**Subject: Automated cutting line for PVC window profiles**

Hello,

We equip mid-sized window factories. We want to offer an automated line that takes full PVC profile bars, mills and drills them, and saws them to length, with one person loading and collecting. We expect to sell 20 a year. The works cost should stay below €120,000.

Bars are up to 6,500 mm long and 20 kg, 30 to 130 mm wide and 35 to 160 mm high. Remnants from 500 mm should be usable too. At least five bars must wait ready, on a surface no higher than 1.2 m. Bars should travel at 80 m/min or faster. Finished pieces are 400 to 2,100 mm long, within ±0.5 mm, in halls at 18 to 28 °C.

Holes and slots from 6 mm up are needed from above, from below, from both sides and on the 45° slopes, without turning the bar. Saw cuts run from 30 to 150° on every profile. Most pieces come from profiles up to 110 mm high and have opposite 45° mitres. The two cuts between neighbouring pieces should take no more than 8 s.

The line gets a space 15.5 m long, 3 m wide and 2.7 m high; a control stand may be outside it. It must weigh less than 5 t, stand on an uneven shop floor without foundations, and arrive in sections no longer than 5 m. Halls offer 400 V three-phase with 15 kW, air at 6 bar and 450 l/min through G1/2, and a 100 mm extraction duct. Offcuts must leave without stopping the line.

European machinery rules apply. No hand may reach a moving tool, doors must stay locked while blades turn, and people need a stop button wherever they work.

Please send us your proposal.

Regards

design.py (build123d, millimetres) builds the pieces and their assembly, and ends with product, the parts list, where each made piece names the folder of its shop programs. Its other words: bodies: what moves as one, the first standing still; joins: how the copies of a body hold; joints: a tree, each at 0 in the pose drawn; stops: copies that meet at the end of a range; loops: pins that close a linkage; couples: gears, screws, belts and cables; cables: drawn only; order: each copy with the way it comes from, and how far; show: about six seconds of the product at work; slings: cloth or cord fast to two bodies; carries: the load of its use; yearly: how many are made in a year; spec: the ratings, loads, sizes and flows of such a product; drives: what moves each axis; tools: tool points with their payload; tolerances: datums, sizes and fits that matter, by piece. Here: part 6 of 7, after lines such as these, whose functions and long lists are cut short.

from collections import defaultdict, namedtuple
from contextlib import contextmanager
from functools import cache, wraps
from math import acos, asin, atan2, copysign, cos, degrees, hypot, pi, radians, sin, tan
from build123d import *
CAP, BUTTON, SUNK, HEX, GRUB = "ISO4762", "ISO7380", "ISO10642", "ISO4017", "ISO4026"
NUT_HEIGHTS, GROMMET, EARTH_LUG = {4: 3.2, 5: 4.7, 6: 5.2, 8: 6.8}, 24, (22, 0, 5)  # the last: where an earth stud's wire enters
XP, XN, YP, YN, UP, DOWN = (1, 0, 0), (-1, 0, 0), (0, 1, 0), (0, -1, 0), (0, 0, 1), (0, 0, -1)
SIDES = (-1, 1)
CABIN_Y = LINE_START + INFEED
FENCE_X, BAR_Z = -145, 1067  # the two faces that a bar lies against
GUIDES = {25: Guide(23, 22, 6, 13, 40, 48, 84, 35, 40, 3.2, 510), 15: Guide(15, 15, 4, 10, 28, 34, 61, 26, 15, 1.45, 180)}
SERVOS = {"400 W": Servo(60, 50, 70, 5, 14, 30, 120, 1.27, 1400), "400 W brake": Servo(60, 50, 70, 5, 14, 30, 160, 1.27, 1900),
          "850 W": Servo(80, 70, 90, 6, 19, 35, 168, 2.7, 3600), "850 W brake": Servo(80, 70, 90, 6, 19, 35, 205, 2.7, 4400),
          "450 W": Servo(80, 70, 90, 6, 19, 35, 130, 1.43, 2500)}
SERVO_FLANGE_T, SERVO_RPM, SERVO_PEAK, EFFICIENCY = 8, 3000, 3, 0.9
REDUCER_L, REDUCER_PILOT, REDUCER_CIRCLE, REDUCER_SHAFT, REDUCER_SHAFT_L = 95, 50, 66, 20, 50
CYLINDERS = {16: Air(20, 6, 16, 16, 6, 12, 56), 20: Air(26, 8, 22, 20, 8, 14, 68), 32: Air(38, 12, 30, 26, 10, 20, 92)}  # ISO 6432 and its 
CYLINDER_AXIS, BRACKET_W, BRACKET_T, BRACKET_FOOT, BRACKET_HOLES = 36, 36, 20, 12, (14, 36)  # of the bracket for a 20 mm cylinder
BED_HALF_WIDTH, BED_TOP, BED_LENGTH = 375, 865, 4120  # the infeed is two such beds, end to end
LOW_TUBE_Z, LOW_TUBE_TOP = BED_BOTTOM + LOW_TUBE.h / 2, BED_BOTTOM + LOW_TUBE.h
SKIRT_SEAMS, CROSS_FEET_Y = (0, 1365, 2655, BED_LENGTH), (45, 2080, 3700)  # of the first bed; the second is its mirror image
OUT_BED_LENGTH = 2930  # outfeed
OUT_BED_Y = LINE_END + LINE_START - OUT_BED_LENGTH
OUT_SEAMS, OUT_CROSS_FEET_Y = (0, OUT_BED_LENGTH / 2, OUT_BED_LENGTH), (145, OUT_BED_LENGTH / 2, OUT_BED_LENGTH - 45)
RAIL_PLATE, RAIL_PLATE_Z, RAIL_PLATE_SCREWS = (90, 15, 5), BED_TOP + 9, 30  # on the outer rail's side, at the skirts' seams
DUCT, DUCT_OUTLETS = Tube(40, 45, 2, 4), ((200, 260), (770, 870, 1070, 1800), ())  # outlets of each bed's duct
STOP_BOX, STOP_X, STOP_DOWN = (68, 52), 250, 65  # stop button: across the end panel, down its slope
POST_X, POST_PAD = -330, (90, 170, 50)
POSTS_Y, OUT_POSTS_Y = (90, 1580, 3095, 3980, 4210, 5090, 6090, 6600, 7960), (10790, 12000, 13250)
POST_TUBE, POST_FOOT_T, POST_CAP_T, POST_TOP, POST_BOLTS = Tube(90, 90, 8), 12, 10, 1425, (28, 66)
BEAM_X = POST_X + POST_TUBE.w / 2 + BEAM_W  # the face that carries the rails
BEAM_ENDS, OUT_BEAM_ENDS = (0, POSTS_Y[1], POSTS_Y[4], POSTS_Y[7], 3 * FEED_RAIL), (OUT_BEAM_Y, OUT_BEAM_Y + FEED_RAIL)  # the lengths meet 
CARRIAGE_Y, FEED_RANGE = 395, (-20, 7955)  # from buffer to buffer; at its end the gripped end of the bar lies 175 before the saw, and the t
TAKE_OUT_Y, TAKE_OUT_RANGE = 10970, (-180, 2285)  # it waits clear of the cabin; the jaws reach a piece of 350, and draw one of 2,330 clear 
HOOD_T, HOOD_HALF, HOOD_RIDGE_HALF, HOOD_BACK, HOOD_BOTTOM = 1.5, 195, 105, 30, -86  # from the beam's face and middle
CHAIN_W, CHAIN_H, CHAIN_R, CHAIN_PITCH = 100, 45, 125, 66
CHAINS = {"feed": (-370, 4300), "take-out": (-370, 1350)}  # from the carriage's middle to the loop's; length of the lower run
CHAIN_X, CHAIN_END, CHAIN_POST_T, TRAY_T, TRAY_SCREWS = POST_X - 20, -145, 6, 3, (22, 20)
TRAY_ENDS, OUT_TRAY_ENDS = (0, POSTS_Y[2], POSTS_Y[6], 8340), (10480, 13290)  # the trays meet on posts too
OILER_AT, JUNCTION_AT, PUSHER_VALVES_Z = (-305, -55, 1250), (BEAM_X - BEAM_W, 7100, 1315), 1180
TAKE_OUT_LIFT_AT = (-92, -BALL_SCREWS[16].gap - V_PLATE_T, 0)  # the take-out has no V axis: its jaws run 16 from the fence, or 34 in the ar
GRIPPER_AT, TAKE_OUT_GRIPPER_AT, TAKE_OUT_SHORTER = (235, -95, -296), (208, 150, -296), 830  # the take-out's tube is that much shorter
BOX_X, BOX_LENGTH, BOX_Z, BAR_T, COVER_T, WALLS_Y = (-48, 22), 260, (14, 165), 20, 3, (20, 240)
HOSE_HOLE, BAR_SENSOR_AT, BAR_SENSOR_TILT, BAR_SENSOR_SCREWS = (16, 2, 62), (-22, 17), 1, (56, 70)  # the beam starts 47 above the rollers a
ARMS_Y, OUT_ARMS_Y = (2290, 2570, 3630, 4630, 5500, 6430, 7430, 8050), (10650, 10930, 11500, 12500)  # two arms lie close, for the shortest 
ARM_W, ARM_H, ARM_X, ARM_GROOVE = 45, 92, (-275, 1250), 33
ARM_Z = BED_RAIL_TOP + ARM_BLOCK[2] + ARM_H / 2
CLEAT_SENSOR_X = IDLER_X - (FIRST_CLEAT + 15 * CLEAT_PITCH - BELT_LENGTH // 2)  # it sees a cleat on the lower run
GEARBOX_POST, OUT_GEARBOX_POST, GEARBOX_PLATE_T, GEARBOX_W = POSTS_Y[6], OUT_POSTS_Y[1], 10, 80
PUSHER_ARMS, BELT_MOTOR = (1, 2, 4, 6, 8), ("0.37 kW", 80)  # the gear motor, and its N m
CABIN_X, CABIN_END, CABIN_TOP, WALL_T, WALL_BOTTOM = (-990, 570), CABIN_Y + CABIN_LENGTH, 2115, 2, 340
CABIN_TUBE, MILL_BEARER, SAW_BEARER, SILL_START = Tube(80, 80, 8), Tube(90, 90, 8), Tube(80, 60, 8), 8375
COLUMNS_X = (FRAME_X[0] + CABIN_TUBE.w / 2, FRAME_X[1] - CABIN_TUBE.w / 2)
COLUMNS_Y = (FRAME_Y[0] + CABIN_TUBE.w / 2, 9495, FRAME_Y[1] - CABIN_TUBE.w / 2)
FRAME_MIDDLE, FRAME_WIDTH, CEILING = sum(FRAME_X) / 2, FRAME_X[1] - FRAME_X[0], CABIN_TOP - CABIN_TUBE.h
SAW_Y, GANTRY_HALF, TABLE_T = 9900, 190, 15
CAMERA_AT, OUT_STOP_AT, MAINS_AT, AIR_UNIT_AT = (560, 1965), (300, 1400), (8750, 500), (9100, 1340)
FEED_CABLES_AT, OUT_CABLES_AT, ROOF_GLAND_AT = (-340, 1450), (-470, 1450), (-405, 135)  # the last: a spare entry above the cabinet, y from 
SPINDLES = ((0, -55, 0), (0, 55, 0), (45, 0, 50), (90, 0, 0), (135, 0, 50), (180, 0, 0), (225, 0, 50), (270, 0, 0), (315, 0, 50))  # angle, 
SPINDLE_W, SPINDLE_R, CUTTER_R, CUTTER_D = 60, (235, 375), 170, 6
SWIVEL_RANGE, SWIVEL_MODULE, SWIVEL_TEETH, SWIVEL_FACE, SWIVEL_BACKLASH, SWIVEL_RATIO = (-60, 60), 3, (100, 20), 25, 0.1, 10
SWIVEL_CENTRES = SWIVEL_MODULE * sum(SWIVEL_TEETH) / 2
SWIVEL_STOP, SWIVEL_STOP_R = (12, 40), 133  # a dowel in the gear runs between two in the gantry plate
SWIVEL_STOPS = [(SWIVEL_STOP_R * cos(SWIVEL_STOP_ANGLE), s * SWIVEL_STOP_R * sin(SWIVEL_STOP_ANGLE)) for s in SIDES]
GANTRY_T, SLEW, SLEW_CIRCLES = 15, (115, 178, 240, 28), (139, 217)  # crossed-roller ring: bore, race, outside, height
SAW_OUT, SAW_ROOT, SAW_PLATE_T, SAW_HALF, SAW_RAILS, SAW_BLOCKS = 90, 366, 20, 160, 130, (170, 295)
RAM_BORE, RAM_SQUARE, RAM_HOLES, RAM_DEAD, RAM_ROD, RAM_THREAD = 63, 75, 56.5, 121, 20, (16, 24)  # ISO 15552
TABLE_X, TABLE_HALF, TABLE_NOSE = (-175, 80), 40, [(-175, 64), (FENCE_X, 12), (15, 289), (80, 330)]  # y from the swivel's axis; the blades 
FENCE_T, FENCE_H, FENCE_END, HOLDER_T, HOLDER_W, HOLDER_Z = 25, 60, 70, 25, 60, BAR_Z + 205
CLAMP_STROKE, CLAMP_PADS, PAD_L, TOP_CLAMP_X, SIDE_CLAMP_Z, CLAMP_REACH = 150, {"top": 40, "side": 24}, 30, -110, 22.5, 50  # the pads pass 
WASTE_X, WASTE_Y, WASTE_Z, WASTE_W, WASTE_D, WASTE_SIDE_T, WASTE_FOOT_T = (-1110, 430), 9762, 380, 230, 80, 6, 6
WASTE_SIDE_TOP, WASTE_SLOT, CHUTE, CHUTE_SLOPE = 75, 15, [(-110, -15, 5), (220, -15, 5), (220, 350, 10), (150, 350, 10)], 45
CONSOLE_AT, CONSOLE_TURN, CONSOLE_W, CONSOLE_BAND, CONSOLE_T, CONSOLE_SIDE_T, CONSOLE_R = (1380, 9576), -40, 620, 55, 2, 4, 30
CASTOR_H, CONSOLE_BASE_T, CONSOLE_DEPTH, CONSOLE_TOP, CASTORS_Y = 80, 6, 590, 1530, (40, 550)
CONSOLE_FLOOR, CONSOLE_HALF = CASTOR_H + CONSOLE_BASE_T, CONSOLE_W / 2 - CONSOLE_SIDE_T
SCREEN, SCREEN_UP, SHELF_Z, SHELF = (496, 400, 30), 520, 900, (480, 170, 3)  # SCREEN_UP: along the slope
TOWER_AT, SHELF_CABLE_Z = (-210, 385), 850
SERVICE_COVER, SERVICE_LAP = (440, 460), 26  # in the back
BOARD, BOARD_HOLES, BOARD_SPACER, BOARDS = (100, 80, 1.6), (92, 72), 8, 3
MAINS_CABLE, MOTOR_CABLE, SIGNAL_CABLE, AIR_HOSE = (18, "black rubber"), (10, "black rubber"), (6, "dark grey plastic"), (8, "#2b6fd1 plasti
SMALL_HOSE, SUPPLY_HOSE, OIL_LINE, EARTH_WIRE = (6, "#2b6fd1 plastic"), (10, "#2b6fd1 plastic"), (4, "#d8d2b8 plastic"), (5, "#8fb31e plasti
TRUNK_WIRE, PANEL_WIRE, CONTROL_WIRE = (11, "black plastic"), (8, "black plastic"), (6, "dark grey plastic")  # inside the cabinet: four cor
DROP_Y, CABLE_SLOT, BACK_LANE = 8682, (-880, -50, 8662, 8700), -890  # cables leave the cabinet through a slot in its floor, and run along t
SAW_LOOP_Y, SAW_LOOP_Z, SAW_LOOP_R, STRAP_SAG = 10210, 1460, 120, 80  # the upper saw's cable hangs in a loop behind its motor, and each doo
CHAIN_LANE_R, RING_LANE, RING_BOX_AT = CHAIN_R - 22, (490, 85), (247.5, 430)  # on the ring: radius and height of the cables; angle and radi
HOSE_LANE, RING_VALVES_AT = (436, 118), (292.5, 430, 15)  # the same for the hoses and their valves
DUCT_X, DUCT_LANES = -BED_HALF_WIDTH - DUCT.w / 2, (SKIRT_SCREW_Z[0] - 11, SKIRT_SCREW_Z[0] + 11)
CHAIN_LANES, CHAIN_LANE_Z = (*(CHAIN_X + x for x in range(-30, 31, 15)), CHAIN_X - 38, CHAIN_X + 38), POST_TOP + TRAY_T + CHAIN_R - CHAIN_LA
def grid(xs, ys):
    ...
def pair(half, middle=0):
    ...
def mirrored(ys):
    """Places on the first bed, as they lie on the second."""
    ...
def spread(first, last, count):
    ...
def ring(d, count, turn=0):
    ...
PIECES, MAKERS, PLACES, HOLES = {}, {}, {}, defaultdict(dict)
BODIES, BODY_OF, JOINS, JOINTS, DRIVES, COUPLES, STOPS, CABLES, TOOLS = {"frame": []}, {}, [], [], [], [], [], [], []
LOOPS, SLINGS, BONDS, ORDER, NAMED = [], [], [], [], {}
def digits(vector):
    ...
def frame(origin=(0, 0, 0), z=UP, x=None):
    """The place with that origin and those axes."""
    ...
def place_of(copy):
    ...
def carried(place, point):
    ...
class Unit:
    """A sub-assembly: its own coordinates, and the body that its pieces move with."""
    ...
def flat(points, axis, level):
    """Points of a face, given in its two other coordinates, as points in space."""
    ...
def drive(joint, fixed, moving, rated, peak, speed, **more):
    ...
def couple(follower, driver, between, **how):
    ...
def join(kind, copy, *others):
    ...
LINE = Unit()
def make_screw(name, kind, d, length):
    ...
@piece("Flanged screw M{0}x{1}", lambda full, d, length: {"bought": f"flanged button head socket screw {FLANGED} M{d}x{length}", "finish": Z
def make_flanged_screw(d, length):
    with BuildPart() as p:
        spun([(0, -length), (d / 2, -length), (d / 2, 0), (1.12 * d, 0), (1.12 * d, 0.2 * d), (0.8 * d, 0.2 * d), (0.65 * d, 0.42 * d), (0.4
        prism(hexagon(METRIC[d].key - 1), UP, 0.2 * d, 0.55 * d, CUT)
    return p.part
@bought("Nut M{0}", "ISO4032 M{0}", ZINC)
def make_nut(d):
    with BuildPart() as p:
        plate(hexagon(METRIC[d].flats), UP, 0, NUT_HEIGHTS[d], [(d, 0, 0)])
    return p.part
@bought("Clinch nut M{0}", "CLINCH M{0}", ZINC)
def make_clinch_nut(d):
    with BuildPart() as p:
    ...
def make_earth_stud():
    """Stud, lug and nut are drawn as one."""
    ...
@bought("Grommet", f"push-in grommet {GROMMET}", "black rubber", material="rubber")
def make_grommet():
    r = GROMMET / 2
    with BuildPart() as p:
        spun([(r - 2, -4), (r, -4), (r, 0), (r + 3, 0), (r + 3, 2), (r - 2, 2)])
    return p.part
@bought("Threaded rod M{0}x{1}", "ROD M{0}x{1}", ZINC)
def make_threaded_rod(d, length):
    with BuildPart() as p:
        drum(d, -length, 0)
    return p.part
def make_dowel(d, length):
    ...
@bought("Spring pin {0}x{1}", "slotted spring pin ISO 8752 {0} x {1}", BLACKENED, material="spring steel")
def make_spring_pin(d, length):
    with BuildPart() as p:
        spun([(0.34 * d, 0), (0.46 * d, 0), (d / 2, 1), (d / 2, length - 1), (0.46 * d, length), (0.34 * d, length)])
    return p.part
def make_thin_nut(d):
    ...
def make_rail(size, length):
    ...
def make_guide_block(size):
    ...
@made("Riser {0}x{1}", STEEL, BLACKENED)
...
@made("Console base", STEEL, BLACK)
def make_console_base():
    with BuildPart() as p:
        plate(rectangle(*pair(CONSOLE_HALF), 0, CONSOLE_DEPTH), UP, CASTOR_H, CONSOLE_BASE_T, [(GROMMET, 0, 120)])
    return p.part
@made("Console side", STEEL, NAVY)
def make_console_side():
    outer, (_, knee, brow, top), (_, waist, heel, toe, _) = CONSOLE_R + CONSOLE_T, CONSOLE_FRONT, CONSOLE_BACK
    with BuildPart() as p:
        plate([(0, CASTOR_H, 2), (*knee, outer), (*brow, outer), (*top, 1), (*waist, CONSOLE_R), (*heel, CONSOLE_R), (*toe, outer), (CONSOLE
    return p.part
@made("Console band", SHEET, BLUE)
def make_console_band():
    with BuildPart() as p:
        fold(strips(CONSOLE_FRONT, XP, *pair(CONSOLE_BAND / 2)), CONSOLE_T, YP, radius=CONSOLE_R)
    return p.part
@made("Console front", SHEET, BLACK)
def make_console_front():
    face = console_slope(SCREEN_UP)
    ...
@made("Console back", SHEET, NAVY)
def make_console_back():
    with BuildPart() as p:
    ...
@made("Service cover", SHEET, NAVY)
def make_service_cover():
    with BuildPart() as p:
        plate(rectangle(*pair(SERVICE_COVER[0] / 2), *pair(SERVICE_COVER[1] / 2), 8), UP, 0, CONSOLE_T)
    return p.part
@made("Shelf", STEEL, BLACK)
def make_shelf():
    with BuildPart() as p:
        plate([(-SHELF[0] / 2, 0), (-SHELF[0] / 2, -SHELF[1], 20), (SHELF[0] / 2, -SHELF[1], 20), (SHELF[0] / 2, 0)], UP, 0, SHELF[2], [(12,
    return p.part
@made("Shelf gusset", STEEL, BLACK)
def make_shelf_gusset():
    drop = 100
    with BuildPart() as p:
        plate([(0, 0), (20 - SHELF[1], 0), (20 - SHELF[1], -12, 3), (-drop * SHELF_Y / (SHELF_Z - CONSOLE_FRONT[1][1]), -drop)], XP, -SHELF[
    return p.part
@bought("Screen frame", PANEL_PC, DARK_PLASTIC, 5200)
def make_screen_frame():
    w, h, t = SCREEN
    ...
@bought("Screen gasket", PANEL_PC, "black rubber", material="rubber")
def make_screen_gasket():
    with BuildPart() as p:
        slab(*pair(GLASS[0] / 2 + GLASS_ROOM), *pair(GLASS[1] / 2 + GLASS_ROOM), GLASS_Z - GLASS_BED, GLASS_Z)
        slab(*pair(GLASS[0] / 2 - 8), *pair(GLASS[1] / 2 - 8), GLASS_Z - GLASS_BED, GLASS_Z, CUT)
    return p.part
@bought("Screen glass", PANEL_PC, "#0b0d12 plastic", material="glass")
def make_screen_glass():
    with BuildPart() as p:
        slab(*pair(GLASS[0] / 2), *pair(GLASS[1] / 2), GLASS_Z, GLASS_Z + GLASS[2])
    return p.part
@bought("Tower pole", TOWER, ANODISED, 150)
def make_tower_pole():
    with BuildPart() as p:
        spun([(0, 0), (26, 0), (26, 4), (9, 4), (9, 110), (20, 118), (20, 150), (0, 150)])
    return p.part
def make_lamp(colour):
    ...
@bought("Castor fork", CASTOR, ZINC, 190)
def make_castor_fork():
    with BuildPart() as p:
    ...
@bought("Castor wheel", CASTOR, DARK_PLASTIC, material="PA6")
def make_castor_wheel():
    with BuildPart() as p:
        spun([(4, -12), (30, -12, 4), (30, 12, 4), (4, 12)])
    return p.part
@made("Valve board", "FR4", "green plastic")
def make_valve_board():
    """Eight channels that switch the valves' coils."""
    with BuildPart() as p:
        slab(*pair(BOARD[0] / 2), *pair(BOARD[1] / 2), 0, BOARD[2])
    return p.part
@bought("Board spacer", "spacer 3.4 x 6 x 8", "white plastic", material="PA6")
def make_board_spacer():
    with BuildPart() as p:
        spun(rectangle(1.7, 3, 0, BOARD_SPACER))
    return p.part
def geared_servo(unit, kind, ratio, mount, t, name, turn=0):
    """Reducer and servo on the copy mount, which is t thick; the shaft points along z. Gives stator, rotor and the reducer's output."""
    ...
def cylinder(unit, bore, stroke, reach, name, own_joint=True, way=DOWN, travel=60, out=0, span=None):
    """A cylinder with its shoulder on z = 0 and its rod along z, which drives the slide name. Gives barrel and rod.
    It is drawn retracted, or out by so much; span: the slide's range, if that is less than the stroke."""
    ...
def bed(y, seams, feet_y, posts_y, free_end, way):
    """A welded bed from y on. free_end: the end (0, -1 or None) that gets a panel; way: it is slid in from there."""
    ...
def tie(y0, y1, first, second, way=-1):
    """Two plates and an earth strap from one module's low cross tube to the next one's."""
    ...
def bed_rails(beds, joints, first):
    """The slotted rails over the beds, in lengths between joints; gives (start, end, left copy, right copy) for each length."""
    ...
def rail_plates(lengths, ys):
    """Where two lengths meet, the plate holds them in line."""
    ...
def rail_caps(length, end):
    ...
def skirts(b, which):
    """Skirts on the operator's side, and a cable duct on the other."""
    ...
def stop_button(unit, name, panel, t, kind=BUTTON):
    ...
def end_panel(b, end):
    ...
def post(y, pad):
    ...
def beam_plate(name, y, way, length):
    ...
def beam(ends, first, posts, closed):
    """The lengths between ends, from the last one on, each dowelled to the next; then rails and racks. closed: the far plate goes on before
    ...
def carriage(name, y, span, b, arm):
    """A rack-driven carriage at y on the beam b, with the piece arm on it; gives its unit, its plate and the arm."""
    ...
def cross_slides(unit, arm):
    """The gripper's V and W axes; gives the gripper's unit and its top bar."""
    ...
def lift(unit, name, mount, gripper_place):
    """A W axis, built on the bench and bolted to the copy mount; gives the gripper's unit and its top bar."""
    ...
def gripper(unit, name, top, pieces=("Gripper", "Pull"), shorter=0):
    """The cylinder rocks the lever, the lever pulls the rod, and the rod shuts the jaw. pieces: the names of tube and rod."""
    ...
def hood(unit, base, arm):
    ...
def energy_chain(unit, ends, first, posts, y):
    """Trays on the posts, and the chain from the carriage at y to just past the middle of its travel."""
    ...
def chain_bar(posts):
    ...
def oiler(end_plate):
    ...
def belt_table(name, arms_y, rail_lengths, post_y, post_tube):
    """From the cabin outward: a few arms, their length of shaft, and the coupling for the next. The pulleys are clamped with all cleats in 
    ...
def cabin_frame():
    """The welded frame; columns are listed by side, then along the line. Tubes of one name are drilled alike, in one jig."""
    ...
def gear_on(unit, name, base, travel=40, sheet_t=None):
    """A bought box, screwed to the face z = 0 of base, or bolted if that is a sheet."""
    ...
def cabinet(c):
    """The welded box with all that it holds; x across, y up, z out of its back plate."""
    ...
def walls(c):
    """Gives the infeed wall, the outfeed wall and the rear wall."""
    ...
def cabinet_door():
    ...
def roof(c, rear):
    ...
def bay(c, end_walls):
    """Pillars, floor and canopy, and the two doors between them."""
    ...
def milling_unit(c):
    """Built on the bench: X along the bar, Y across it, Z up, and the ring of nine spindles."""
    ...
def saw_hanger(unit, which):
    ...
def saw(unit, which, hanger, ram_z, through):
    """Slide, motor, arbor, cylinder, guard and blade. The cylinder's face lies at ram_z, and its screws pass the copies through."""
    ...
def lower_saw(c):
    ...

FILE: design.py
def upper_saw(c):
    top = LINE.at((FENCE_X, SAW_Y, CEILING))
    swivel = top.joint("swivel", "hinge", (0, 0, 0), UP, SWIVEL_RANGE).at((0, 0, -GANTRY_T - SLEW[3]))  # on top of the gear
    ram_z = SAW_ROOT + SAW_PLATE_T + SWIVEL_FACE
    unit = swivel.at((SAW_OUT, 0, -ram_z))
    with LINE.bench("upper saw", path=[(0, 0, -450), (1500, 0, 0)]):
        root, hanger = saw_hanger(unit, "upper")
        gear = swivel.put("Swivel gear", travel=30)
        dog = swivel.put(make_dowel.sized(*SWIVEL_STOP), (SWIVEL_STOP_R, 0, -SWIVEL_FACE), travel=30)
        join("press", dog, gear)
        outer, inner = top.put_unit([("Slew outer ring", "frame"), ("Slew inner ring", "swivel")], (0, 0, -GANTRY_T), travel=30)
        swivel.screw(8, flat(ring(SLEW_CIRCLES[0], 6, 30), UP, 0), DOWN, SAW_PLATE_T + SWIVEL_FACE, [root, gear], inner)
        gantry = top.put("Gantry plate", travel=30)
        for end, at in zip(SWIVEL_RANGE, SWIVEL_STOPS):
            stop = top.put(make_dowel.sized(*SWIVEL_STOP), (*at, -SWIVEL_STOP[1]), travel=45)
            join("press", stop, gantry)
            STOPS.append({"joint": "swivel", "at": end, "between": [dog, stop]})
        top.screw(8, flat(ring(SLEW_CIRCLES[1], 6, 30), UP, -GANTRY_T), UP, GANTRY_T, [gantry], outer)
        saw(unit, "upper", hanger, ram_z, [root, gear])
        head = top.at(frame((-SWIVEL_CENTRES, 0, 0), DOWN, XN))
        half_tooth = 180 / SWIVEL_TEETH[1]
        stator, rotor, carrier = geared_servo(head, "450 W", SWIVEL_RATIO, gantry, GANTRY_T, "swivel", half_tooth)
        hub = head.on("swivel pinion").at(Pos(0, 0, GANTRY_T + SLEW[3] + 0.5) * Rot(0, 0, half_tooth))
        pinion = hub.put("Swivel pinion", travel=30)
        hub.screw(6, [(0, REDUCER_SHAFT / 2 + 10, -10)], YP, 0, [], pinion, GRUB, length=10)
    for y, tube in zip(pair(GANTRY_HALF), c.gantries):
        top.screw(8, [(x, y, 0) for x in (-210, -45, 120)], DOWN, GANTRY_T, [gantry], tube)
    ratio = SWIVEL_TEETH[0] / SWIVEL_TEETH[1]
    couple("swivel pinion", "swivel", (pinion, gear), ratio=ratio)
    torque = round(SERVOS["450 W"].newton_metres * SWIVEL_RATIO * ratio * EFFICIENCY)
    drive("swivel", stator, rotor, torque, SERVO_PEAK * torque, 100)


def station(c, k):
    """A table with its fence, a clamp from above and one from the side."""
    unit, name, s = LINE.at((0, COLUMNS_Y[k], BAR_Z)), f"clamp {k + 1}", -1 if k == 2 else 1
    length, fence_x = round(table_reach(k) - FENCE_END) if k else 2 * TABLE_HALF - 5, FENCE_X - FENCE_T / 2
    with unit.bench("station", path=[(0, 0, 12), (100, 0, 0), (0, 120 * s, 0), (1100, 0, 0)]):
        table = unit.put(make_table.sized(k + 1))
        fence = unit.put(make_fence.sized(length, s), Pos(fence_x, 0, 0) * Rot(0, 0, 90 - 90 * s), travel=20)
        unit.screw(8, [(fence_x, s * y, 0) for y in (-10, length - 25)], DOWN, TABLE_T, [table], fence, SUNK)
        above, beside = unit.at((TOP_CLAMP_X, 0, HOLDER_Z - BAR_Z)), unit.at((TABLE_X[1], 0, 0))
        above.screw(8, [(fence_x - TOP_CLAMP_X, y, 0) for y in pair(17)], UP, HOLDER_T, [above.put("Top holder", travel=20)], fence)
        beside.screw(8, [(-HOLDER_T / 2, y, 0) for y in pair(28)], UP, 2 * SIDE_CLAMP_Z, [beside.put("Side holder", travel=20)], table)
        for nose, which in ((above.at(frame((0, 0, HOLDER_T), DOWN)), "top"), (beside.at(frame((0, 0, SIDE_CLAMP_Z), XN, UP)), "side")):
            cylinder(nose, 32, CLAMP_STROKE, CLAMP_REACH, f"{name} {which}")
            nose.on(f"{name} {which}").put(make_clamp_pad.sized(which), (0, 0, CLAMP_REACH - CYLINDERS[32].thread_l), travel=25)
    unit.screw(8, [(x, y, -TABLE_T) for x, y in ((-70, -20), (-20, 20))], UP, TABLE_T, [table], c.tables[k], SUNK)


def waste_conveyor(c):
    unit = LINE.at((0, WASTE_Y, WASTE_Z))
    with unit.bench("waste conveyor", path=[(0, 0, 5), (1800, 0, 0)]):
        bed_ = unit.put("Waste bed")
        sides = [unit.put(make_waste_side.sized(which), (0, s * (WASTE_W + WASTE_SIDE_T) / 2, 0), (0, s, 0), 20, [bed_]) for s, which in zip(SIDES, ("near", "far"))]
        feet = [unit.put("Waste foot", (x, 0, LOW_TUBE_TOP - WASTE_Z), DOWN, 20, sides) for x in COLUMNS_X]
        unit.put("Waste chute", Pos(0, WASTE_W / 2, WASTE_SIDE_TOP) * Rot(CHUTE_SLOPE, 0, 0), travel=20, weld=sides[1:])
        drums = []
        for x, which, name in zip(WASTE_X, DRUMS, ("waste", "waste idler")):
            unit.joint(name, "hinge", (x, 0, 0), YN)
            drums.append(unit.put_unit([(make_drum_axle.sized(which), "frame"), (make_drum.sized(which), name)], frame((x, 0, 0), YP), travel=130))
            for s, side in zip(SIDES, sides):
                unit.screw(8, [(x, s * WASTE_W / 2, 0)], (0, s, 0), WASTE_SIDE_T, [side], drums[-1][0], SUNK if which == "driving" else BUTTON)
        couple("waste idler", "waste", (drums[1][1], drums[0][1]), belt=unit.put("Waste belt", frame((WASTE_X[0], 0, 0), YP), in_place="wound"))
    for x, foot, sill in zip(COLUMNS_X, feet, c.sills):
        unit.screw(8, [(at, -WASTE_W / 2 - 22, LOW_TUBE_TOP - WASTE_Z) for at in pair(13, x)], UP, WASTE_FOOT_T, [foot], sill)
    drive("waste", *drums[0], 14, 28, 430)


# ================================================================ layout: console and boards
def valve_boards(unit, back):
    holes = flat(grid(pair(BOARD_HOLES[0] / 2), pair(BOARD_HOLES[1] / 2)), UP, 0)
    for k in range(BOARDS):
        seat = unit.at(((k + 0.5) * (BOARD[0] + 12), 0, 0))
        seat.step([seat.copy("Board spacer", at) for at in holes], travel=30)
        seat.screw(3, holes, UP, BOARD_SPACER + BOARD[2], [seat.put("Valve board", (0, 0, BOARD_SPACER), travel=30)], back)


def console():
    unit = LINE.at(Pos(*CONSOLE_AT, 0) * Rot(0, 0, CONSOLE_TURN) * Pos(0, -CASTORS_Y[0], 0)).joint("console", "slide", (0, 0, 0), YP, (0, 600), loose=True)  # it stands free on braked castors
    with unit.bench("console", YP, 300):
        base = unit.put("Console base")
        front, back = (unit.put(name, weld=[base], way=way) for name, way in (("Console front", YN), ("Console back", YP)))
        for s in SIDES:
            band = unit.put("Console band", (s * (CONSOLE_HALF - CONSOLE_BAND / 2), 0, 0), (s, 0, 0), 70, [base, front])
            unit.put("Console side", (s * (CONSOLE_W - CONSOLE_SIDE_T) / 2, 0, 0), (s, 0, 0), 20, [base, band, back])
        desk = unit.at((0, SHELF_Y, SHELF_Z))
        gussets = [desk.put("Shelf gusset", (x, 0, 0), YN, 30, [front]) for x in pair(SHELF[0] / 2 - 15)]
        shelf = desk.put("Shelf", way=YN, travel=30, weld=gussets)
        stop_button(desk.at((170, -70, SHELF[2])), "console", shelf, SHELF[2])
        face = unit.at(console_slope(SCREEN_UP))
        screen, gasket, glass = face.put_unit([(name, unit.body) for name in ("Screen frame", "Screen gasket", "Screen glass")], travel=40)
        join("glue", gasket, screen, glass)
        face.bolt(5, flat(grid(pair(SCREEN[0] / 2 - 20), pair(SCREEN[1] / 2 - 20)), UP, 0), UP, 6, [screen], front, CONSOLE_T, BUTTON, True, SCREEN[2] - 6)
        top = unit.at((*TOWER_AT, CONSOLE_TOP))
        pole = top.put_unit([("Tower pole", unit.body), (make_lamp.sized("green"), unit.body, (0, 0, 150)), (make_lamp.sized("red"), unit.body, (0, 0, 198))], travel=30)[0]
        top.bolt(5, [(x, 0, 0) for x in pair(19)], UP, 4, [pole], front, CONSOLE_T, captive=True)
        unit.at(console_slope(140)).at((170, 0, 0)).grommet(front)
        unit.at(frame((0, 120, CASTOR_H), DOWN)).grommet(base)
        service = unit.at(service_place())
        corners = flat(grid(*(pair((side - SERVICE_LAP) / 2) for side in SERVICE_COVER)), UP, 0)
        service.bolt(5, corners, UP, CONSOLE_T, [service.put("Service cover", travel=20)], back, CONSOLE_T, captive=True)
        for x, y in grid(pair(CONSOLE_HALF - 35), CASTORS_Y):
            castor = unit.at((x, y, 0))
            fork = castor.put_unit([("Castor fork", unit.body), ("Castor wheel", unit.body, frame((0, 15, 30), XP))], way=DOWN, travel=20)[0]
            castor.screw(6, [(v, v, CASTOR_H) for v in pair(23)], DOWN, 3, [fork], base, BUTTON)


# ================================================================ layout: cables and hoses
def cable(kind, *runs):
    """runs: a body, then the corners that move with it, and so on. A corner's fourth number is its radius."""
    corners, body = [], "frame"
    for item in runs:
        if isinstance(item, str):
            body = item
        else:
            corners.append((body, Vector(tuple(item)[:3]), item[3] if len(tuple(item)) > 3 else 3.5 * kind[0]))
    through = []
    for k, ((body, a, start), (next_body, b, end)) in enumerate(zip(corners, corners[1:])):
        way = (b - a).normalized()
        cut = lambda other, r: r * tan(acos(min(way.dot(other.normalized()), 1)) / 2)
        ends = (a + way * (cut(a - corners[k - 1][1], start) if k else 0), b - way * (cut(corners[k + 2][1] - b, end) if k + 2 < len(corners) else 0))
        through += [[owner, [round(v, 1) for v in p], digits(way)] for owner, p in list(zip((body, next_body), ends))[(ends[1] - ends[0]).dot(way) < 1:]]
    CABLES.append({"d": kind[0], "finish": kind[1], "through": through})


def source(copy, z, shift=0):
    """From a box in the cabinet down through the floor to the height z."""
    box_at, (_, _, h, depth, _) = place_of(copy).position, GEAR[copy.rpartition("-")[0]]
    x = box_at.X + shift
    start = [(x, DROP_Y, box_at.Z - h / 2)] if box_at.Y - depth < DROP_Y else [(x, box_at.Y - depth, box_at.Z - 15), (x, DROP_Y - 6, box_at.Z - 15, 18)]
    return [*start, (x, DROP_Y, z)]


def plug(copy, at, way, lead=60):
    """The last two corners of a cable: lead in front of a place on a copy, and that place."""
    return [BODY_OF[copy], carried(place_of(copy), Vector(at) + Vector(way) * lead), carried(place_of(copy), at)]


def leaving(copy, at, way, lead=60):
    """The first two corners of a cable."""
    body, ahead, start = plug(copy, at, way, lead)
    return [body, start, ahead]


def servo_plug(name, lead=60):
    stator = next(d["by"][0] for d in DRIVES if d["joint"] == name)
    s = SERVOS[MAKERS[stator.rpartition("-")[0]][1][0]]
    return plug(stator, (s.flange / 2 + 12, 0, 42 - s.length), XP, lead)


def through_chain(body, lane):
    """From the anchor of a carriage's chain, round its loop and out of its upper end."""
    x, y, z, r = CHAIN_LANES[lane], CARRIAGE_Y if body == "feed" else TAKE_OUT_Y, POST_TOP + TRAY_T + CHAIN_R, CHAIN_LANE_R
    back = y + CHAINS[body][0] - r
    return [(x, NAMED[body + " anchor"], z - r), body, (x, back, z - r, r), (x, back, z + r, r), (x, y - 80, z + r)]


def in_bush(k, y):
    """One of ten places in the bushes of the end walls."""
    (x, z), bush = ring(40, 10)[k], FEED_CABLES_AT if y < SAW_Y else OUT_CABLES_AT
    return (bush[0] + x, y, bush[1] + z)


def to_infeed(k):
    return [in_bush(k, CABIN_Y + 65), in_bush(k, CABIN_Y - 70)]


def to_outfeed(k, start=8760):
    return [(BACK_LANE + 12 * k, start, 1440), (BACK_LANE + 12 * k, 10230, 1440), in_bush(k, 10230), in_bush(k, CABIN_END + 70)]


def to_take_out(lane):
    """Along the outfeed's tray, and back through its chain."""
    x, y, z = -440 - 12 * lane, NAMED["take-out anchor"] + 120, CHAIN_LANE_Z + 20
    return [(x, 10600, z), (x, y, z), (CHAIN_LANES[lane], y, z), *through_chain("take-out", lane)]


def to_feed(y, lane):
    """Over the rim of the infeed's tray at y, and through its chain."""
    return [(-420, y, CHAIN_LANE_Z + 25), (CHAIN_LANES[lane], y, CHAIN_LANE_Z + 25), *through_chain("feed", lane)]


def duct_outlet(bed_number, k, x=DUCT_X):
    """Along a bed's duct, and up out of one of its outlets."""
    y = BED_LENGTH * bed_number + DUCT_OUTLETS[bed_number][k]
    return [(x, y, DUCT_LANES[0], 30), (DUCT_X, y, 920)]


def to_gripper(name, x, end):
    """From the carriage down over the back end of a gripper's box, and along its top to its front."""
    box = Unit(place_of(NAMED[name + " keel"]))
    return [BODY_OF[NAMED[name + " keel"]], *(box.point((x, y, z)) for y, z in ((15, 300), (15, BOX_Z[1] + 15), (BOX_LENGTH + 36, BOX_Z[1] + 15), (BOX_LENGTH + 36, end)))]


def to_limit_switch(name, y):
    """From the end of a carriage's chain down past its hood, in front of the buffers and flags."""
    end, x, near = plug(NAMED[name + " switch"], (0, GEAR["Limit switch"][2] / 2, 14), YP)[2], BEAM_X - 24, y - HOOD_HALF - 35
    return [(x, y - 80, 1590), (x, near, 1570), (end.X, near, 1570), (end.X, near, end.Z), end]


def round_the_ring(start, end, r, height):
    """The turn from one angle to another on the spindles' ring, and the corners between them."""
    face, turn = Unit(place_of("Ring plate-1")), (end - start + 180) % 360 - 180
    return turn, [face.point((r * cos(radians(a)), r * sin(radians(a)), height)) for a in spread(start, start + turn, int(abs(turn) / 22.5) + 1)[1:-1]]


def wiring():
    lanes, lane_z, duct_x, (lower, upper) = CHAIN_LANES, CHAIN_LANE_Z, DUCT_X, DUCT_LANES
    isolator = lambda shift: plug("Main switch-1", (shift, -GEAR["Main switch"][2] / 2, 100), YN)
    cable(MAINS_CABLE, (isolator(-30)[1].X, isolator(-30)[1].Y, 10), isolator(-30)[2])
    cable(MAINS_CABLE, isolator(30)[2], (isolator(30)[1].X, *MAINS_AT), (-850, *MAINS_AT), *source("Breakers-1", 900, -25)[::-1])
    cable(MOTOR_CABLE, *source("Servo drive-1", 1560), (-855, 8900, 1560), (-855, 8900, 2150), (-855, SAW_Y, 2150), (-430, SAW_Y, 2150), *servo_plug("swivel", 53))
    cable(MOTOR_CABLE, *source("Servo drive-2", 400), (-793, 9408, 400), (32, 9408, 400), *servo_plug("mill x"))
    cable(MOTOR_CABLE, *source("Servo drive-3", 900), (-731, 8850, 500), "mill x", (-700, 9084, 420), *servo_plug("mill y"))
    cable(MOTOR_CABLE, *source("Servo drive-4", 1300), "mill y", (-720, 9000, 1300), *servo_plug("mill z", 170))
    cable(MOTOR_CABLE, *source("Servo drive-5", 1530), *to_infeed(5), (lanes[0], 8300, lane_z), *through_chain("feed", 0), (-420, 370, 1751), *servo_plug("feed", 67))
    cable(MOTOR_CABLE, *source("Servo drive-6", 1550), *to_infeed(4), (lanes[2], 8300, lane_z), *through_chain("feed", 2),
          (-250, 300, 1606), *servo_plug("gripper side", 25))
    cable(MOTOR_CABLE, *source("Servo drive-7", 1570), *to_infeed(3), (lanes[4], 8300, lane_z), *through_chain("feed", 4),
          (-150, 305, 1620), "gripper side", (120, 305, 1520), (215, 305, 1453), *servo_plug("gripper lift", 42))
    cable(MOTOR_CABLE, *source("Servo drive-8", 1400), *to_outfeed(5), *to_take_out(0), (-420, TAKE_OUT_Y - 25, 1751), *servo_plug("take-out", 67))
    cable(MOTOR_CABLE, *source("Servo drive-9", 1420), *to_outfeed(4), *to_take_out(4), (-200, TAKE_OUT_Y - 148, 1600), (20, TAKE_OUT_Y - 148, 1530), (125, TAKE_OUT_Y - 148, 1453), *servo_plug("take-out lift", 42))
    cable(MOTOR_CABLE, *source("Inverter-1", 1575, 25), (-245, 8880, 1575), (-245, 8880, 1950), "mill z", *plug("Ring box-1", (GEAR["Ring box"][1] / 2, 0, 60), XP, 330))
    cable(MOTOR_CABLE, *source("Inverter-2", 1580, 30), (-122, 8870, 1580), (-122, 8870, 2080), (-600, 9500, 2000), (-600, SAW_LOOP_Y, 1990),
          (-600, SAW_LOOP_Y, SAW_LOOP_Z, SAW_LOOP_R), "upper saw", (-250, SAW_LOOP_Y, SAW_LOOP_Z, SAW_LOOP_R), (-250, SAW_LOOP_Y, 1699), *plug("Saw motor-1", (0, 112, -190), DOWN, 40))
    cable(MOTOR_CABLE, *source("Inverter-2", 1340, -10), (BACK_LANE, 8740, 1340), (BACK_LANE, 10220, 1340), (-700, 10220, 560), "lower saw", *plug("Saw motor-2", (0, 112, -190), DOWN, 90))
    cable(MOTOR_CABLE, *source("Contactor-1", 1500), *to_infeed(6), (duct_x, 8360, lower), *duct_outlet(1, 3), (-633, 5912, 1000), *plug("Gearmotor 0.37 kW-1", (-128, 170, 35), XN))
    cable(MOTOR_CABLE, *source("Contactor-2", 1380, -10), *to_outfeed(6), (-470, CABIN_END + 70, 1000), (-633, 10560, 900), (-633, 11800, 900), *plug("Gearmotor 0.37 kW-2", (-128, 170, 35), XN))
    cable(MOTOR_CABLE, *source("Contactor-2", 480, 10), (BACK_LANE, 8800, 480), (BACK_LANE, 9670, 480), (-1050, 9670, 480), (-1050, 9570, 480), (-1124, 9570, 440), (-1124, 9570, 380), (-1124, WASTE_Y - WASTE_W / 2 - WASTE_SIDE_T, 380))
    cable(SIGNAL_CABLE, *source("Safety relay-1", 1480, -8), *to_infeed(7), (-200, 8420, 700), (STOP_X, 8200, 700), (STOP_X, 150, 700), *plug(NAMED["infeed stop"], (0, 0, 0), DOWN, 70))
    cable(SIGNAL_CABLE, *source("Safety relay-1", 1360), *to_outfeed(7), (-STOP_X, CABIN_END + 70, 700), (-STOP_X, 13200, 700), *plug(NAMED["outfeed stop"], (0, 0, 0), DOWN, 70))
    over_the_saw = lambda x: [(x, 8850, 1595), (x, 8850, 2010), (420, 8900, 2010)]
    cable(SIGNAL_CABLE, *source("Safety relay-1", 1595, 8), *over_the_saw(-532), (420, 10250, 2010), (420, 10250, 1400), *plug(NAMED["cabin stop"], (0, 0, 0), DOWN, 115))
    for k, lock in enumerate(("Guard lock-1", "Guard lock-2")):
        cable(SIGNAL_CABLE, *source("Bus coupler-1", 1595, 10 * k), *over_the_saw(-450 + 10 * k), (440, place_of(lock).position.Y, 2010), (700, place_of(lock).position.Y, 2010), *plug(lock, (-40, 0, -20), XN))
    cable(SIGNAL_CABLE, *source("Bus coupler-1", 1595, 20), *over_the_saw(-430), (CAMERA_AT[0] + 22, 8760, CAMERA_AT[1]), (CAMERA_AT[0] + 22, CABIN_Y - WALL_T, CAMERA_AT[1]))
    cable(SIGNAL_CABLE, *source("Bus coupler-1", 1520, 45), *to_infeed(8), (-420, 8300, 1322), (-420, 7300, 1322), *plug("Junction box-1", (40, 75, 50), YP))
    cable(SIGNAL_CABLE, *source("Power supply-1", 1490, 20), *to_infeed(9), (duct_x - 11, 8330, upper), (duct_x - 11, 400, upper), *duct_outlet(0, 0),
          (-384, 120, 1000), (-384, 120, 1238), *plug("Oiler head-1", (-44, 0, -12), XN, 35))
    sensor = lambda name: plug(NAMED[name + " sensor"], (0, 16, 20), UP, 25)
    beside_arm = lambda y, z: [(-245, y, z), (CLEAT_SENSOR_X - 60, y, z)]
    cable(SIGNAL_CABLE, *leaving("Junction box-1", (-40, 75, 50), YP), (-335, 7260, 1200), (-245, 7530, 1100), *beside_arm(7530, ARM_Z - ARM_GROOVE), *plug(NAMED["magazine sensor"], (0, 0, 16), UP, 30))
    cable(SIGNAL_CABLE, *source("Bus coupler-1", 1460, 55), *to_outfeed(8), (-330, CABIN_END + 70, 1200), (-245, 10750, 1130), *beside_arm(10750, ARM_Z - ARM_GROOVE), *plug(NAMED["outfeed sensor"], (0, 0, 16), UP, 30))
    cable(SIGNAL_CABLE, *source("Bus coupler-1", 1440, 62), *to_outfeed(2), (-320, CABIN_END + 80, 1200), (-245, 10765, 1130), *beside_arm(10765, ARM_Z), *plug("Cleat sensor-3", (0, 0, 16), UP, 30))
    cable(SIGNAL_CABLE, *source("Safety relay-1", 1470, 4), *to_infeed(2), (-215, 8420, 715), (STOP_X - 15, 8200, 715), (STOP_X - 15, 5380, 715), (STOP_X - 15, 5380, ARM_Z),
          *plug(NAMED["magazine stop"], (-STOP_BOX[0] / 2, 0, 20), XN))
    cable(SIGNAL_CABLE, *leaving("Junction box-1", (40, -75, 50), YN), (-420, 6900, 1355), *to_feed(6900, 3), (-140, 300, 1600), *to_gripper("grip", BAR_SENSOR_AT[0], 110), *sensor("grip")[1:])
    cable(SIGNAL_CABLE, *leaving("Junction box-1", (20, -75, 50), YN), (-420, 6880, 1335), *to_feed(6880, 6), *to_limit_switch("feed", CARRIAGE_Y))
    cable(SIGNAL_CABLE, *source("Bus coupler-1", 1480, -40), *to_outfeed(9), *to_take_out(3), (-150, TAKE_OUT_Y + 20, 1600), *to_gripper("take-out grip", -5, 110), *sensor("take-out grip")[1:])
    cable(SIGNAL_CABLE, *source("Bus coupler-1", 1500, -50), *to_outfeed(1), *to_take_out(6), *to_limit_switch("take-out", TAKE_OUT_Y))
    cable(SIGNAL_CABLE, *source("Power supply-1", 380, -20), (-624, 8780, 380), (-624, 8850, 8), (1000, 8850, 8), "console", *plug("Console base-1", (0, 120, 500), DOWN, 492),
          *plug("Screen frame-1", (0, 0, 0), DOWN, 45)[1:])
    cable(SIGNAL_CABLE, *leaving("Screen frame-1", (-10, 0, 0), DOWN, 45), *plug("Tower pole-1", (0, 0, 0), DOWN, 70))
    cable(SIGNAL_CABLE, *leaving("Screen frame-1", (10, 0, 0), DOWN, 45), *plug("Console front-1", (170, 0, SHELF_CABLE_Z), YN, -130)[1:2], *plug(NAMED["console stop"], (0, 0, 0), DOWN, SHELF_Z + SHELF[2] - SHELF_CABLE_Z))
    board = lambda k, z: [carried(place_of(f"Valve board-{k}"), (0, 28, 14)), carried(place_of(f"Valve board-{k}"), (0, 28, 137)), (place_of(f"Valve board-{k}").position.X, DROP_Y, z)]
    cable(SIGNAL_CABLE, *board(1, 1560), (-322, 8860, 1560), (-322, 8860, 1930), "mill z", *plug("Valve island-1", (60, 45, 25), YP, 330))
    cable(SIGNAL_CABLE, *board(2, 1320), (BACK_LANE + 30, 8760, 1320), (BACK_LANE + 30, 9560, 1320), *plug("Valve island-2", (-40, -15, 55), UP, 70))
    between = lambda x: [carried(place_of(f"Valve island-{k}"), (x, s * GEAR["Valve island"][2] / 2, 25)) for k, s in ((2, 1), (3, -1))]
    cable(SIGNAL_CABLE, *between(60))
    cable(AIR_HOSE, *between(-60))
    cable(SIGNAL_CABLE, *board(3, 1570), (-200, DROP_Y, 1570), *to_infeed(0), (duct_x + 9, 8390, upper), (duct_x + 9, 5100, upper), *duct_outlet(1, 1),
          (-500, 4990, 1000), *plug("Valve island-4", (0, -15, 55), UP, 70))
    for k, (angle, side, out) in enumerate(SPINDLES):
        r = RING_LANE[0] + 7 * k
        turn, lane = round_the_ring(angle, RING_BOX_AT[0], r, RING_LANE[1])
        entry, half = (GEAR["Ring box"][1] / 2, -copysign(25, turn), 90 - 7 * k), GEAR["Ring box"][1] / 2
        cable(SIGNAL_CABLE, *leaving(f"Spindle housing-{k + 1}", (SPINDLE_R[1] + 10, 0, 12), XP, r - SPINDLE_R[1] - 10 - out), "mill z", *lane, *plug("Ring box-1", entry, XP, r - RING_BOX_AT[1] - half))


def panel_wiring():
    """The wires from box to box in the cabinet."""
    def terminal(copy, side, shift, out, lead):
        """The last two corners of a wire to the top (side 1) or the bottom (-1) of a box."""
        return plug(copy, (shift, side * GEAR[copy.rpartition("-")[0]][2] / 2, out), (0, side, 0), lead)[1:]

    def links(kind, copies, out, lead=26, side=1):
        for a, b in zip(copies, copies[1:]):
            way = copysign(4.5, place_of(b).position.X - place_of(a).position.X)
            (rise, start), (fall, end) = terminal(a, side, way, out, lead), terminal(b, side, -way, out, lead)
            cable(kind, start, (*rise, 3 * kind[0]), (*fall, 3 * kind[0]), end)

    (rise, start), (fall, end) = terminal("Breakers-1", 1, -30, 25, 35), terminal("Mains filter-1", -1, 0, 25, 35)
    cable(TRUNK_WIRE, start, (*rise, 3 * TRUNK_WIRE[0]), (*fall, 3 * TRUNK_WIRE[0]), end)
    links(TRUNK_WIRE, ["Mains filter-1", "Inverter-2"], 60, 35, -1)
    links(PANEL_WIRE, ["Inverter-2", "Inverter-1", *(f"Servo drive-{k}" for k in range(9, 0, -1))], 60)
    links(PANEL_WIRE, ["Breakers-1", "Contactor-1", "Contactor-2", "Power supply-1"], 55)
    links(CONTROL_WIRE, ["Power supply-1", "Safety relay-1", "Bus coupler-1"], 55)
    links(CONTROL_WIRE, ["Safety relay-1", "Contactor-2", "Contactor-1"], 40)
    cable(CONTROL_WIRE, *terminal("Safety relay-1", 1, -5, 85, 0)[1:], *terminal("Servo drive-6", -1, 0, 85, 0)[1:])
    for k in range(BOARDS):
        board, out = place_of(f"Valve board-{k + 1}"), 38 + 8 * k
        inputs, supply = [carried(board, (0, -28, z)) for z in (out, 14)], [carried(board, at) for at in ((-41, 80, out + 48), (-41, -18, out + 48), (-41, -18, 14))]
        cable(CONTROL_WIRE, carried(place_of("Bus coupler-1"), (GEAR["Bus coupler"][1] / 2, -28, out + BOARD_SPACER)), *inputs)
        cable(CONTROL_WIRE, *terminal("Power supply-1", 1, 20, out + 48 + BOARD_SPACER, 30)[::-1], *supply)
    cable(CONTROL_WIRE, *plug("Power supply-1", (20, 0, GEAR["Power supply"][3]), UP, 50)[:0:-1], (-90, 8652, 1720), (-90, 8652, 1650),
          "cabinet door", (-90, 8590, 1650), (-90, 8590, 1823), *plug("Cabinet fan-1", (50, 0, -45), DOWN, 25))
    cable(SIGNAL_CABLE, *source("Bus coupler-1", 1300, -20), (BACK_LANE + 15, 8780, 1300), (BACK_LANE + 15, AIR_UNIT_AT[0], AIR_UNIT_AT[1]), *plug("Air unit-1", (0, 0, 0), DOWN, 40))


def earthing():
    """Motors are earthed through their cables; walls, skirts and posts through their screws, on bare spots."""
    lug = lambda stud: plug(stud, EARTH_LUG, XP, 25)
    for first, second in BONDS:
        (body, a, start), (other, b, end) = lug(first), lug(second)
        low = min(a.Z, b.Z) - STRAP_SAG
        loop = [(a.X, a.Y, low), other, (b.X, b.Y, low)] if other != body else []
        cable(EARTH_WIRE, body, start, a, *loop, b, end)
    cable(EARTH_WIRE, *leaving("Breakers-1", (20, 50, 5), YP, 37), *lug(NAMED["cabinet earth"]))
    cable(EARTH_WIRE, *source("Breakers-1", 1500, 20), *lug(NAMED["frame earth"]))

def air_lines():
    port = lambda name, lead=35: plug(barrel := NAMED[name + " barrel"], (CYLINDERS[MAKERS[barrel.rpartition("-")[0]][1][0]].outside / 2 + 9, 0, -11), XP, lead)
    island = lambda k, n, lead=60: leaving(f"Valve island-{k}", (14 * n - 77, 30, GEAR["Valve island"][3] - 8), UP, lead)
    inlet = lambda k: plug(f"Valve island-{k}", (0, -45, 25), YN, 60)
    jaw = lambda name: [*to_gripper(name, HOSE_HOLE[1] - 20, HOSE_HOLE[2] + 30)[:-1], carried(place_of(NAMED[name + " keel"]), (HOSE_HOLE[1], BOX_LENGTH + 36, HOSE_HOLE[2])), *port(name, 23)[1:]]
    y, z = AIR_UNIT_AT
    cable(SUPPLY_HOSE, (CABIN_X[0] - 45, y + 45, 10), plug("Air unit-1", (-45, -100, 45), YN)[2])
    cable(SUPPLY_HOSE, *leaving("Air unit-1", (0, -100, 45), YN, 60), (BACK_LANE, y, z - 160), (BACK_LANE, 9560, z - 160), *inlet(2))
    cable(SUPPLY_HOSE, *island(2, 11), (BACK_LANE, 9740, 1400), (BACK_LANE, 9600, 1950), (-100, 9300, 1950), "mill z", *plug("Valve island-1", (-60, 45, 25), YP, 300))
    cable(SUPPLY_HOSE, *island(2, 10), (BACK_LANE, 9560, 1470), (BACK_LANE, 8740, 1470), *to_infeed(1), (-400, 8420, 1000), (DUCT_X - 11, 8300, DUCT_LANES[0]), (DUCT_X - 11, 5300, DUCT_LANES[0]), *duct_outlet(1, 2),
          (-410, 5190, 1030), *inlet(4))
    cable(AIR_HOSE, *island(3, 0), (BACK_LANE + 20, 9600, 2170), (-400, 9850, 2170), (-220, 9850, 2170), (-220, 9850, 2380), *plug("Saw cylinder 300-1", (-RAM_SQUARE / 2, 0, 388), XN, 38))
    cable(AIR_HOSE, *island(3, 1), (BACK_LANE + 40, 10050, 1400), (BACK_LANE + 40, 10050, 200), *plug("Saw cylinder 220-1", (RAM_SQUARE / 2, 0, 205), XP, 50))
    for k in range(3):
        lane = COLUMNS_Y[k] + (70, 60, -70)[k]
        cable(AIR_HOSE, *island(2, 2 * k), (-800, lane, 1400), (-20, lane, 1400), *port(f"clamp {k + 1} top"))
        cable(AIR_HOSE, *island(2, 2 * k + 1), (-790, lane, 1385), (92, lane, 1385), *port(f"clamp {k + 1} side"))
    for k, (angle, _, _) in enumerate(SPINDLES):
        start, ahead, tip = port(f"spindle {k + 1} feed", 25)
        lane = round_the_ring(angle, RING_VALVES_AT[0], HOSE_LANE[0] - 7 * k, HOSE_LANE[1])[1]
        cable(SMALL_HOSE, *island(1, k, HOSE_LANE[1] - GEAR["Valve island"][3] + 8), *lane[::-1], ahead + Vector(YP) * (HOSE_LANE[1] - CYLINDER_AXIS), ahead, tip)
    for n, k in enumerate(PUSHER_ARMS):
        for valve, part, x in ((2 * n, "", 130), (2 * n + 1, " pin", -50)):
            y, z = ARMS_Y[k - 1] - 165, 957 - 12 * bool(part)
            cable(SMALL_HOSE, *island(4, valve), (-545, POSTS_Y[5] - 14 * valve + 77, z), (-545, y, z), (x, y, z), *port(f"magazine {k} pusher{part}"))
    cable(SMALL_HOSE, *island(4, 10), (-482, 4950, 1400), *to_feed(4950, 1), (-130, 290, 1590), *jaw("grip"))
    cable(SMALL_HOSE, *island(3, 2), *to_outfeed(3, 9800), *to_take_out(1), (-140, TAKE_OUT_Y + 30, 1590), *jaw("take-out grip"))
    cable(OIL_LINE, *leaving("Oiler head-1", (50, 8, -14), DOWN, 60), (-275, -20, 1060), (-390, 20, 1000), *duct_outlet(0, 1)[::-1], (DUCT_X + 10, 400, DUCT_LANES[0]), (DUCT_X + 10, 4780, DUCT_LANES[0]),
          *duct_outlet(1, 0), (-420, 4890, 1400), *to_feed(4890, 5), (-255, CARRIAGE_Y - 80, 1600), (-235, CARRIAGE_Y - 220, 1580), *plug(NAMED["feed block"], (-GUIDES[25].block_l / 2, 0, 32), XN, 50)[1:])


# ================================================================ the order of assembly
cabin = cabin_frame()
second_bed = bed(BED_LENGTH, mirrored(SKIRT_SEAMS), mirrored(CROSS_FEET_Y), POSTS_Y, None, YN)
tie(second_bed.stations[-1], SILL_START + CABIN_TUBE.w / 2, second_bed.low_crosses[-1], cabin.ties[0])
first_bed = bed(0, SKIRT_SEAMS, CROSS_FEET_Y, POSTS_Y, 0, YN)
tie(first_bed.stations[-1], second_bed.stations[0], first_bed.low_crosses[-1], second_bed.low_crosses[0])
out_bed = bed(OUT_BED_Y, OUT_SEAMS, OUT_CROSS_FEET_Y, OUT_POSTS_Y, -1, YP)
tie(COLUMNS_Y[2], out_bed.stations[0], cabin.ties[1], out_bed.low_crosses[0], 1)

upper_saw(cabin)
lower_saw(cabin)
waste_conveyor(cabin)
milling_unit(cabin)
for number in range(len(COLUMNS_Y)):
    station(cabin, number)
cabinet(cabin)
*end_walls, rear_wall = walls(cabin)
cabinet_door()
roof(cabin, rear_wall)
bay(cabin, end_walls)

in_rails = bed_rails((first_bed, second_bed), (0, first_bed.stations[2], second_bed.stations[1], 2 * BED_LENGTH), 1)
rail_caps(in_rails[0], 0)
rail_plates(in_rails, (RAIL_PLATE[0] / 2, *first_bed.stations[1:3], second_bed.stations[1]))
in_posts = {y: post(y, pad) for b in (first_bed, second_bed) for y, pad in b.pads.items()}
belt_table("magazine", ARMS_Y, in_rails, GEARBOX_POST, in_posts[GEARBOX_POST][0])
in_beam = beam(BEAM_ENDS, 1, in_posts, True)
feed, feed_plate, v_arm = carriage("feed", CARRIAGE_Y, FEED_RANGE, in_beam, "V arm")
feed_grip, feed_top = cross_slides(feed, v_arm)
gripper(feed_grip, "grip", feed_top)
oiler(beam_plate("Beam end plate", BEAM_ENDS[0], YN, in_beam.length_at((0, BEAM_ENDS[0]))))
energy_chain(feed, TRAY_ENDS, 1, in_posts, CARRIAGE_Y)
chain_bar(in_posts)
gear_on(LINE.at(frame(JUNCTION_AT, XN, UP)), "Junction box", in_beam.length_at(JUNCTION_AT))
gear_on(LINE.at(frame((POST_X - POST_TUBE.w / 2, POSTS_Y[5], PUSHER_VALVES_Z), XN, YN)), "Valve island", in_posts[POSTS_Y[5]][0])
hood(feed, feed_plate, v_arm)
skirts(first_bed, 1)
skirts(second_bed, 2)
end_panel(first_bed, 0)

out_rails = bed_rails((out_bed,), (OUT_BED_Y, OUT_BED_Y + OUT_BED_LENGTH), 4)
rail_caps(out_rails[0], 1)
out_posts = {y: post(y, pad) for y, pad in out_bed.pads.items()}
belt_table("outfeed", OUT_ARMS_Y, out_rails, OUT_GEARBOX_POST, out_posts[OUT_GEARBOX_POST][0])
out_beam = beam(OUT_BEAM_ENDS, len(BEAM_ENDS), out_posts, False)
take_out, take_out_plate, take_out_arm = carriage("take-out", TAKE_OUT_Y, TAKE_OUT_RANGE, out_beam, "Take-out arm")
take_out_grip, take_out_top = lift(take_out.at(TAKE_OUT_LIFT_AT), "take-out lift", take_out_arm, Pos(*TAKE_OUT_GRIPPER_AT) * Rot(0, 0, 180))
gripper(take_out_grip, "take-out grip", take_out_top, ("Take-out", "Take-out"), TAKE_OUT_SHORTER)
for end_plate, at_y, outward in zip(("Beam end plate", "Beam far plate"), OUT_BEAM_ENDS, (YN, YP)):
    beam_plate(end_plate, at_y, outward, out_beam.length_at((0, at_y)))
energy_chain(take_out, OUT_TRAY_ENDS, 4, out_posts, TAKE_OUT_Y)
hood(take_out, take_out_plate, take_out_arm)
skirts(out_bed, 3)
end_panel(out_bed, -1)

console()
wiring()
panel_wiring()
earthing()
air_lines()


if __name__ == "__main__":
    assembly = Compound(children=[
        *[at * make_cabin_tube("sill", 1988) for at in PLACES["Cabin sill"]],  # Cabin sill
        *[at * make_cabin_tube("tie", 1396) for at in PLACES["Cabin tie"]],  # Cabin tie
        *[at * make_apron() for at in PLACES["Apron"]],  # Apron
        *[at * make_mill_bearer() for at in PLACES["Mill bearer"]],  # Mill bearer
        *[at * make_saw_bearer(1) for at in PLACES["Saw bearer 1"]],  # Saw bearer 1
        *[at * make_saw_bearer(2) for at in PLACES["Saw bearer 2"]],  # Saw bearer 2
        *[at * make_bay_bracket() for at in PLACES["Bay bracket"]],  # Bay bracket
        *[at * make_cabin_tube("column A", 1710) for at in PLACES["Cabin column A"]],  # Cabin column A
        *[at * make_cabin_tube("column B", 1710) for at in PLACES["Cabin column B"]],  # Cabin column B
        *[at * make_cabin_tube("table tube", 1396) for at in PLACES["Cabin table tube"]],  # Cabin table tube
        *[at * make_cabin_tube("shelf tube", 1396) for at in PLACES["Cabin shelf tube"]],  # Cabin shelf tube
        *[at * make_cabin_tube("top tube", 1786) for at in PLACES["Cabin top tube"]],  # Cabin top tube
        *[at * make_cabin_tube("lintel", 1396) for at in PLACES["Cabin lintel"]],  # Cabin lintel
        *[at * make_cabin_tube("gantry tube", 1396) for at in PLACES["Cabin gantry tube"]],  # Cabin gantry tube
        *[at * make_cross_foot(1948) for at in PLACES["Cross foot 1948"]],  # Cross foot 1948
        *[at * make_foot_plate() for at in PLACES["Foot plate"]],  # Foot plate
        *[at * make_levelling_pad() for at in PLACES["Levelling pad"]],  # Levelling pad
        *[at * make_levelling_stud() for at in PLACES["Levelling stud"]],  # Levelling stud
        *[at * make_thin_nut(16) for at in PLACES["Thin nut M16"]],  # Thin nut M16
        *[at * make_bed_low_tube(4120) for at in PLACES["Bed low tube 4120"]],  # Bed low tube 4120
        *[at * make_low_cross_tube("tied") for at in PLACES["Low cross tube tied"]],  # Low cross tube tied
        *[at * make_low_cross_tube("plain") for at in PLACES["Low cross tube plain"]],  # Low cross tube plain
        *[at * make_bed_upright() for at in PLACES["Bed upright"]],  # Bed upright
        *[at * make_bed_top_tube("4120 L", 4120) for at in PLACES["Bed top tube 4120 L"]],  # Bed top tube 4120 L
        *[at * make_bed_top_tube("4120 R", 4120) for at in PLACES["Bed top tube 4120 R"]],  # Bed top tube 4120 R
        *[at * make_top_cross_tube("plain") for at in PLACES["Top cross tube plain"]],  # Top cross tube plain
        *[at * make_post_pad() for at in PLACES["Post pad"]],  # Post pad
        *[at * make_cross_foot(920) for at in PLACES["Cross foot 920"]],  # Cross foot 920
        *[at * make_tie_plate(215) for at in PLACES["Tie plate 215"]],  # Tie plate 215
        *[at * make_screw("Cap screw", "ISO4762", 8, 20) for at in PLACES["Cap screw M8x20"]],  # Cap screw M8x20
        *[at * make_earth_stud() for at in PLACES["Earth stud"]],  # Earth stud
        *[at * make_top_cross_tube("end") for at in PLACES["Top cross tube end"]],  # Top cross tube end
        *[at * make_tube_cap("top") for at in PLACES["Tube cap top"]],  # Tube cap top
        *[at * make_tube_cap("low") for at in PLACES["Tube cap low"]],  # Tube cap low
        *[at * make_tie_plate(80) for at in PLACES["Tie plate 80"]],  # Tie plate 80
        *[at * make_bed_low_tube(2930) for at in PLACES["Bed low tube 2930"]],  # Bed low tube 2930
        *[at * make_bed_top_tube("2930 L", 2930) for at in PLACES["Bed top tube 2930 L"]],  # Bed top tube 2930 L
        *[at * make_bed_top_tube("2930 R", 2930) for at in PLACES["Bed top tube 2930 R"]],  # Bed top tube 2930 R
        *[at * make_tie_plate(157) for at in PLACES["Tie plate 157"]],  # Tie plate 157
        *[at * make_saw_root("upper") for at in PLACES["Saw root upper"]],  # Saw root upper
        *[at * make_hanger() for at in PLACES["Hanger"]],  # Hanger
        *[at * make_hanger_gusset() for at in PLACES["Hanger gusset"]],  # Hanger gusset
        *[at * make_swivel_gear() for at in PLACES["Swivel gear"]],  # Swivel gear
        *[at * make_dowel(12, 40) for at in PLACES["Dowel 12x40"]],  # Dowel 12x40
        *[at * make_slew_outer_ring() for at in PLACES["Slew outer ring"]],  # Slew outer ring
        *[at * make_slew_inner_ring() for at in PLACES["Slew inner ring"]],  # Slew inner ring
        *[at * make_screw("Cap screw", "ISO4762", 8, 55) for at in PLACES["Cap screw M8x55"]],  # Cap screw M8x55
        *[at * make_gantry_plate() for at in PLACES["Gantry plate"]],  # Gantry plate
        *[at * make_screw("Cap screw", "ISO4762", 8, 25) for at in PLACES["Cap screw M8x25"]],  # Cap screw M8x25
        *[at * make_rail(25, 530) for at in PLACES["Rail 25x530"]],  # Rail 25x530
        *[at * make_screw("Cap screw", "ISO4762", 6, 25) for at in PLACES["Cap screw M6x25"]],  # Cap screw M6x25
        *[at * make_guide_block(25) for at in PLACES["Guide block 25"]],  # Guide block 25
        *[at * make_saw_slide() for at in PLACES["Saw slide"]],  # Saw slide
        *[at * make_saw_lug() for at in PLACES["Saw lug"]],  # Saw lug
        *[at * make_screw("Sunk screw", "ISO10642", 8, 30) for at in PLACES["Sunk screw M8x30"]],  # Sunk screw M8x30
        *[at * make_arbor_housing() for at in PLACES["Arbor housing"]],  # Arbor housing
        *[at * make_bearing_outer_ring() for at in PLACES["Bearing outer ring"]],  # Bearing outer ring
        *[at * make_bearing_inner_ring() for at in PLACES["Bearing inner ring"]],  # Bearing inner ring
        *[at * make_arbor_sleeve() for at in PLACES["Arbor sleeve"]],  # Arbor sleeve
        *[at * make_arbor() for at in PLACES["Arbor"]],  # Arbor
        *[at * make_ribbed_pulley(100, 25) for at in PLACES["Ribbed pulley 100"]],  # Ribbed pulley 100
        *[at * make_arbor_cap() for at in PLACES["Arbor cap"]],  # Arbor cap
        *[at * make_screw("Cap screw", "ISO4762", 10, 20) for at in PLACES["Cap screw M10x20"]],  # Cap screw M10x20
        *[at * make_saw_motor() for at in PLACES["Saw motor"]],  # Saw motor
        *[at * make_saw_rotor() for at in PLACES["Saw rotor"]],  # Saw rotor
        *[at * make_ribbed_pulley(85, 24) for at in PLACES["Ribbed pulley 85"]],  # Ribbed pulley 85
        *[at * make_saw_belt() for at in PLACES["Saw belt"]],  # Saw belt
        *[at * make_screw("Sunk screw", "ISO10642", 6, 30) for at in PLACES["Sunk screw M6x30"]],  # Sunk screw M6x30
        *[at * make_saw_cylinder(300) for at in PLACES["Saw cylinder 300"]],  # Saw cylinder 300
        *[at * make_saw_rod(300, 95) for at in PLACES["Saw rod 300x95"]],  # Saw rod 300x95
        *[at * make_saw_hood(550) for at in PLACES["Saw hood 550"]],  # Saw hood 550
        *[at * make_saw_cheek(550) for at in PLACES["Saw cheek 550"]],  # Saw cheek 550
        *[at * make_hood_stay() for at in PLACES["Hood stay"]],  # Hood stay
        *[at * make_screw("Cap screw", "ISO4762", 8, 35) for at in PLACES["Cap screw M8x35"]],  # Cap screw M8x35
        *[at * make_dowel(4, 12) for at in PLACES["Dowel 4x12"]],  # Dowel 4x12
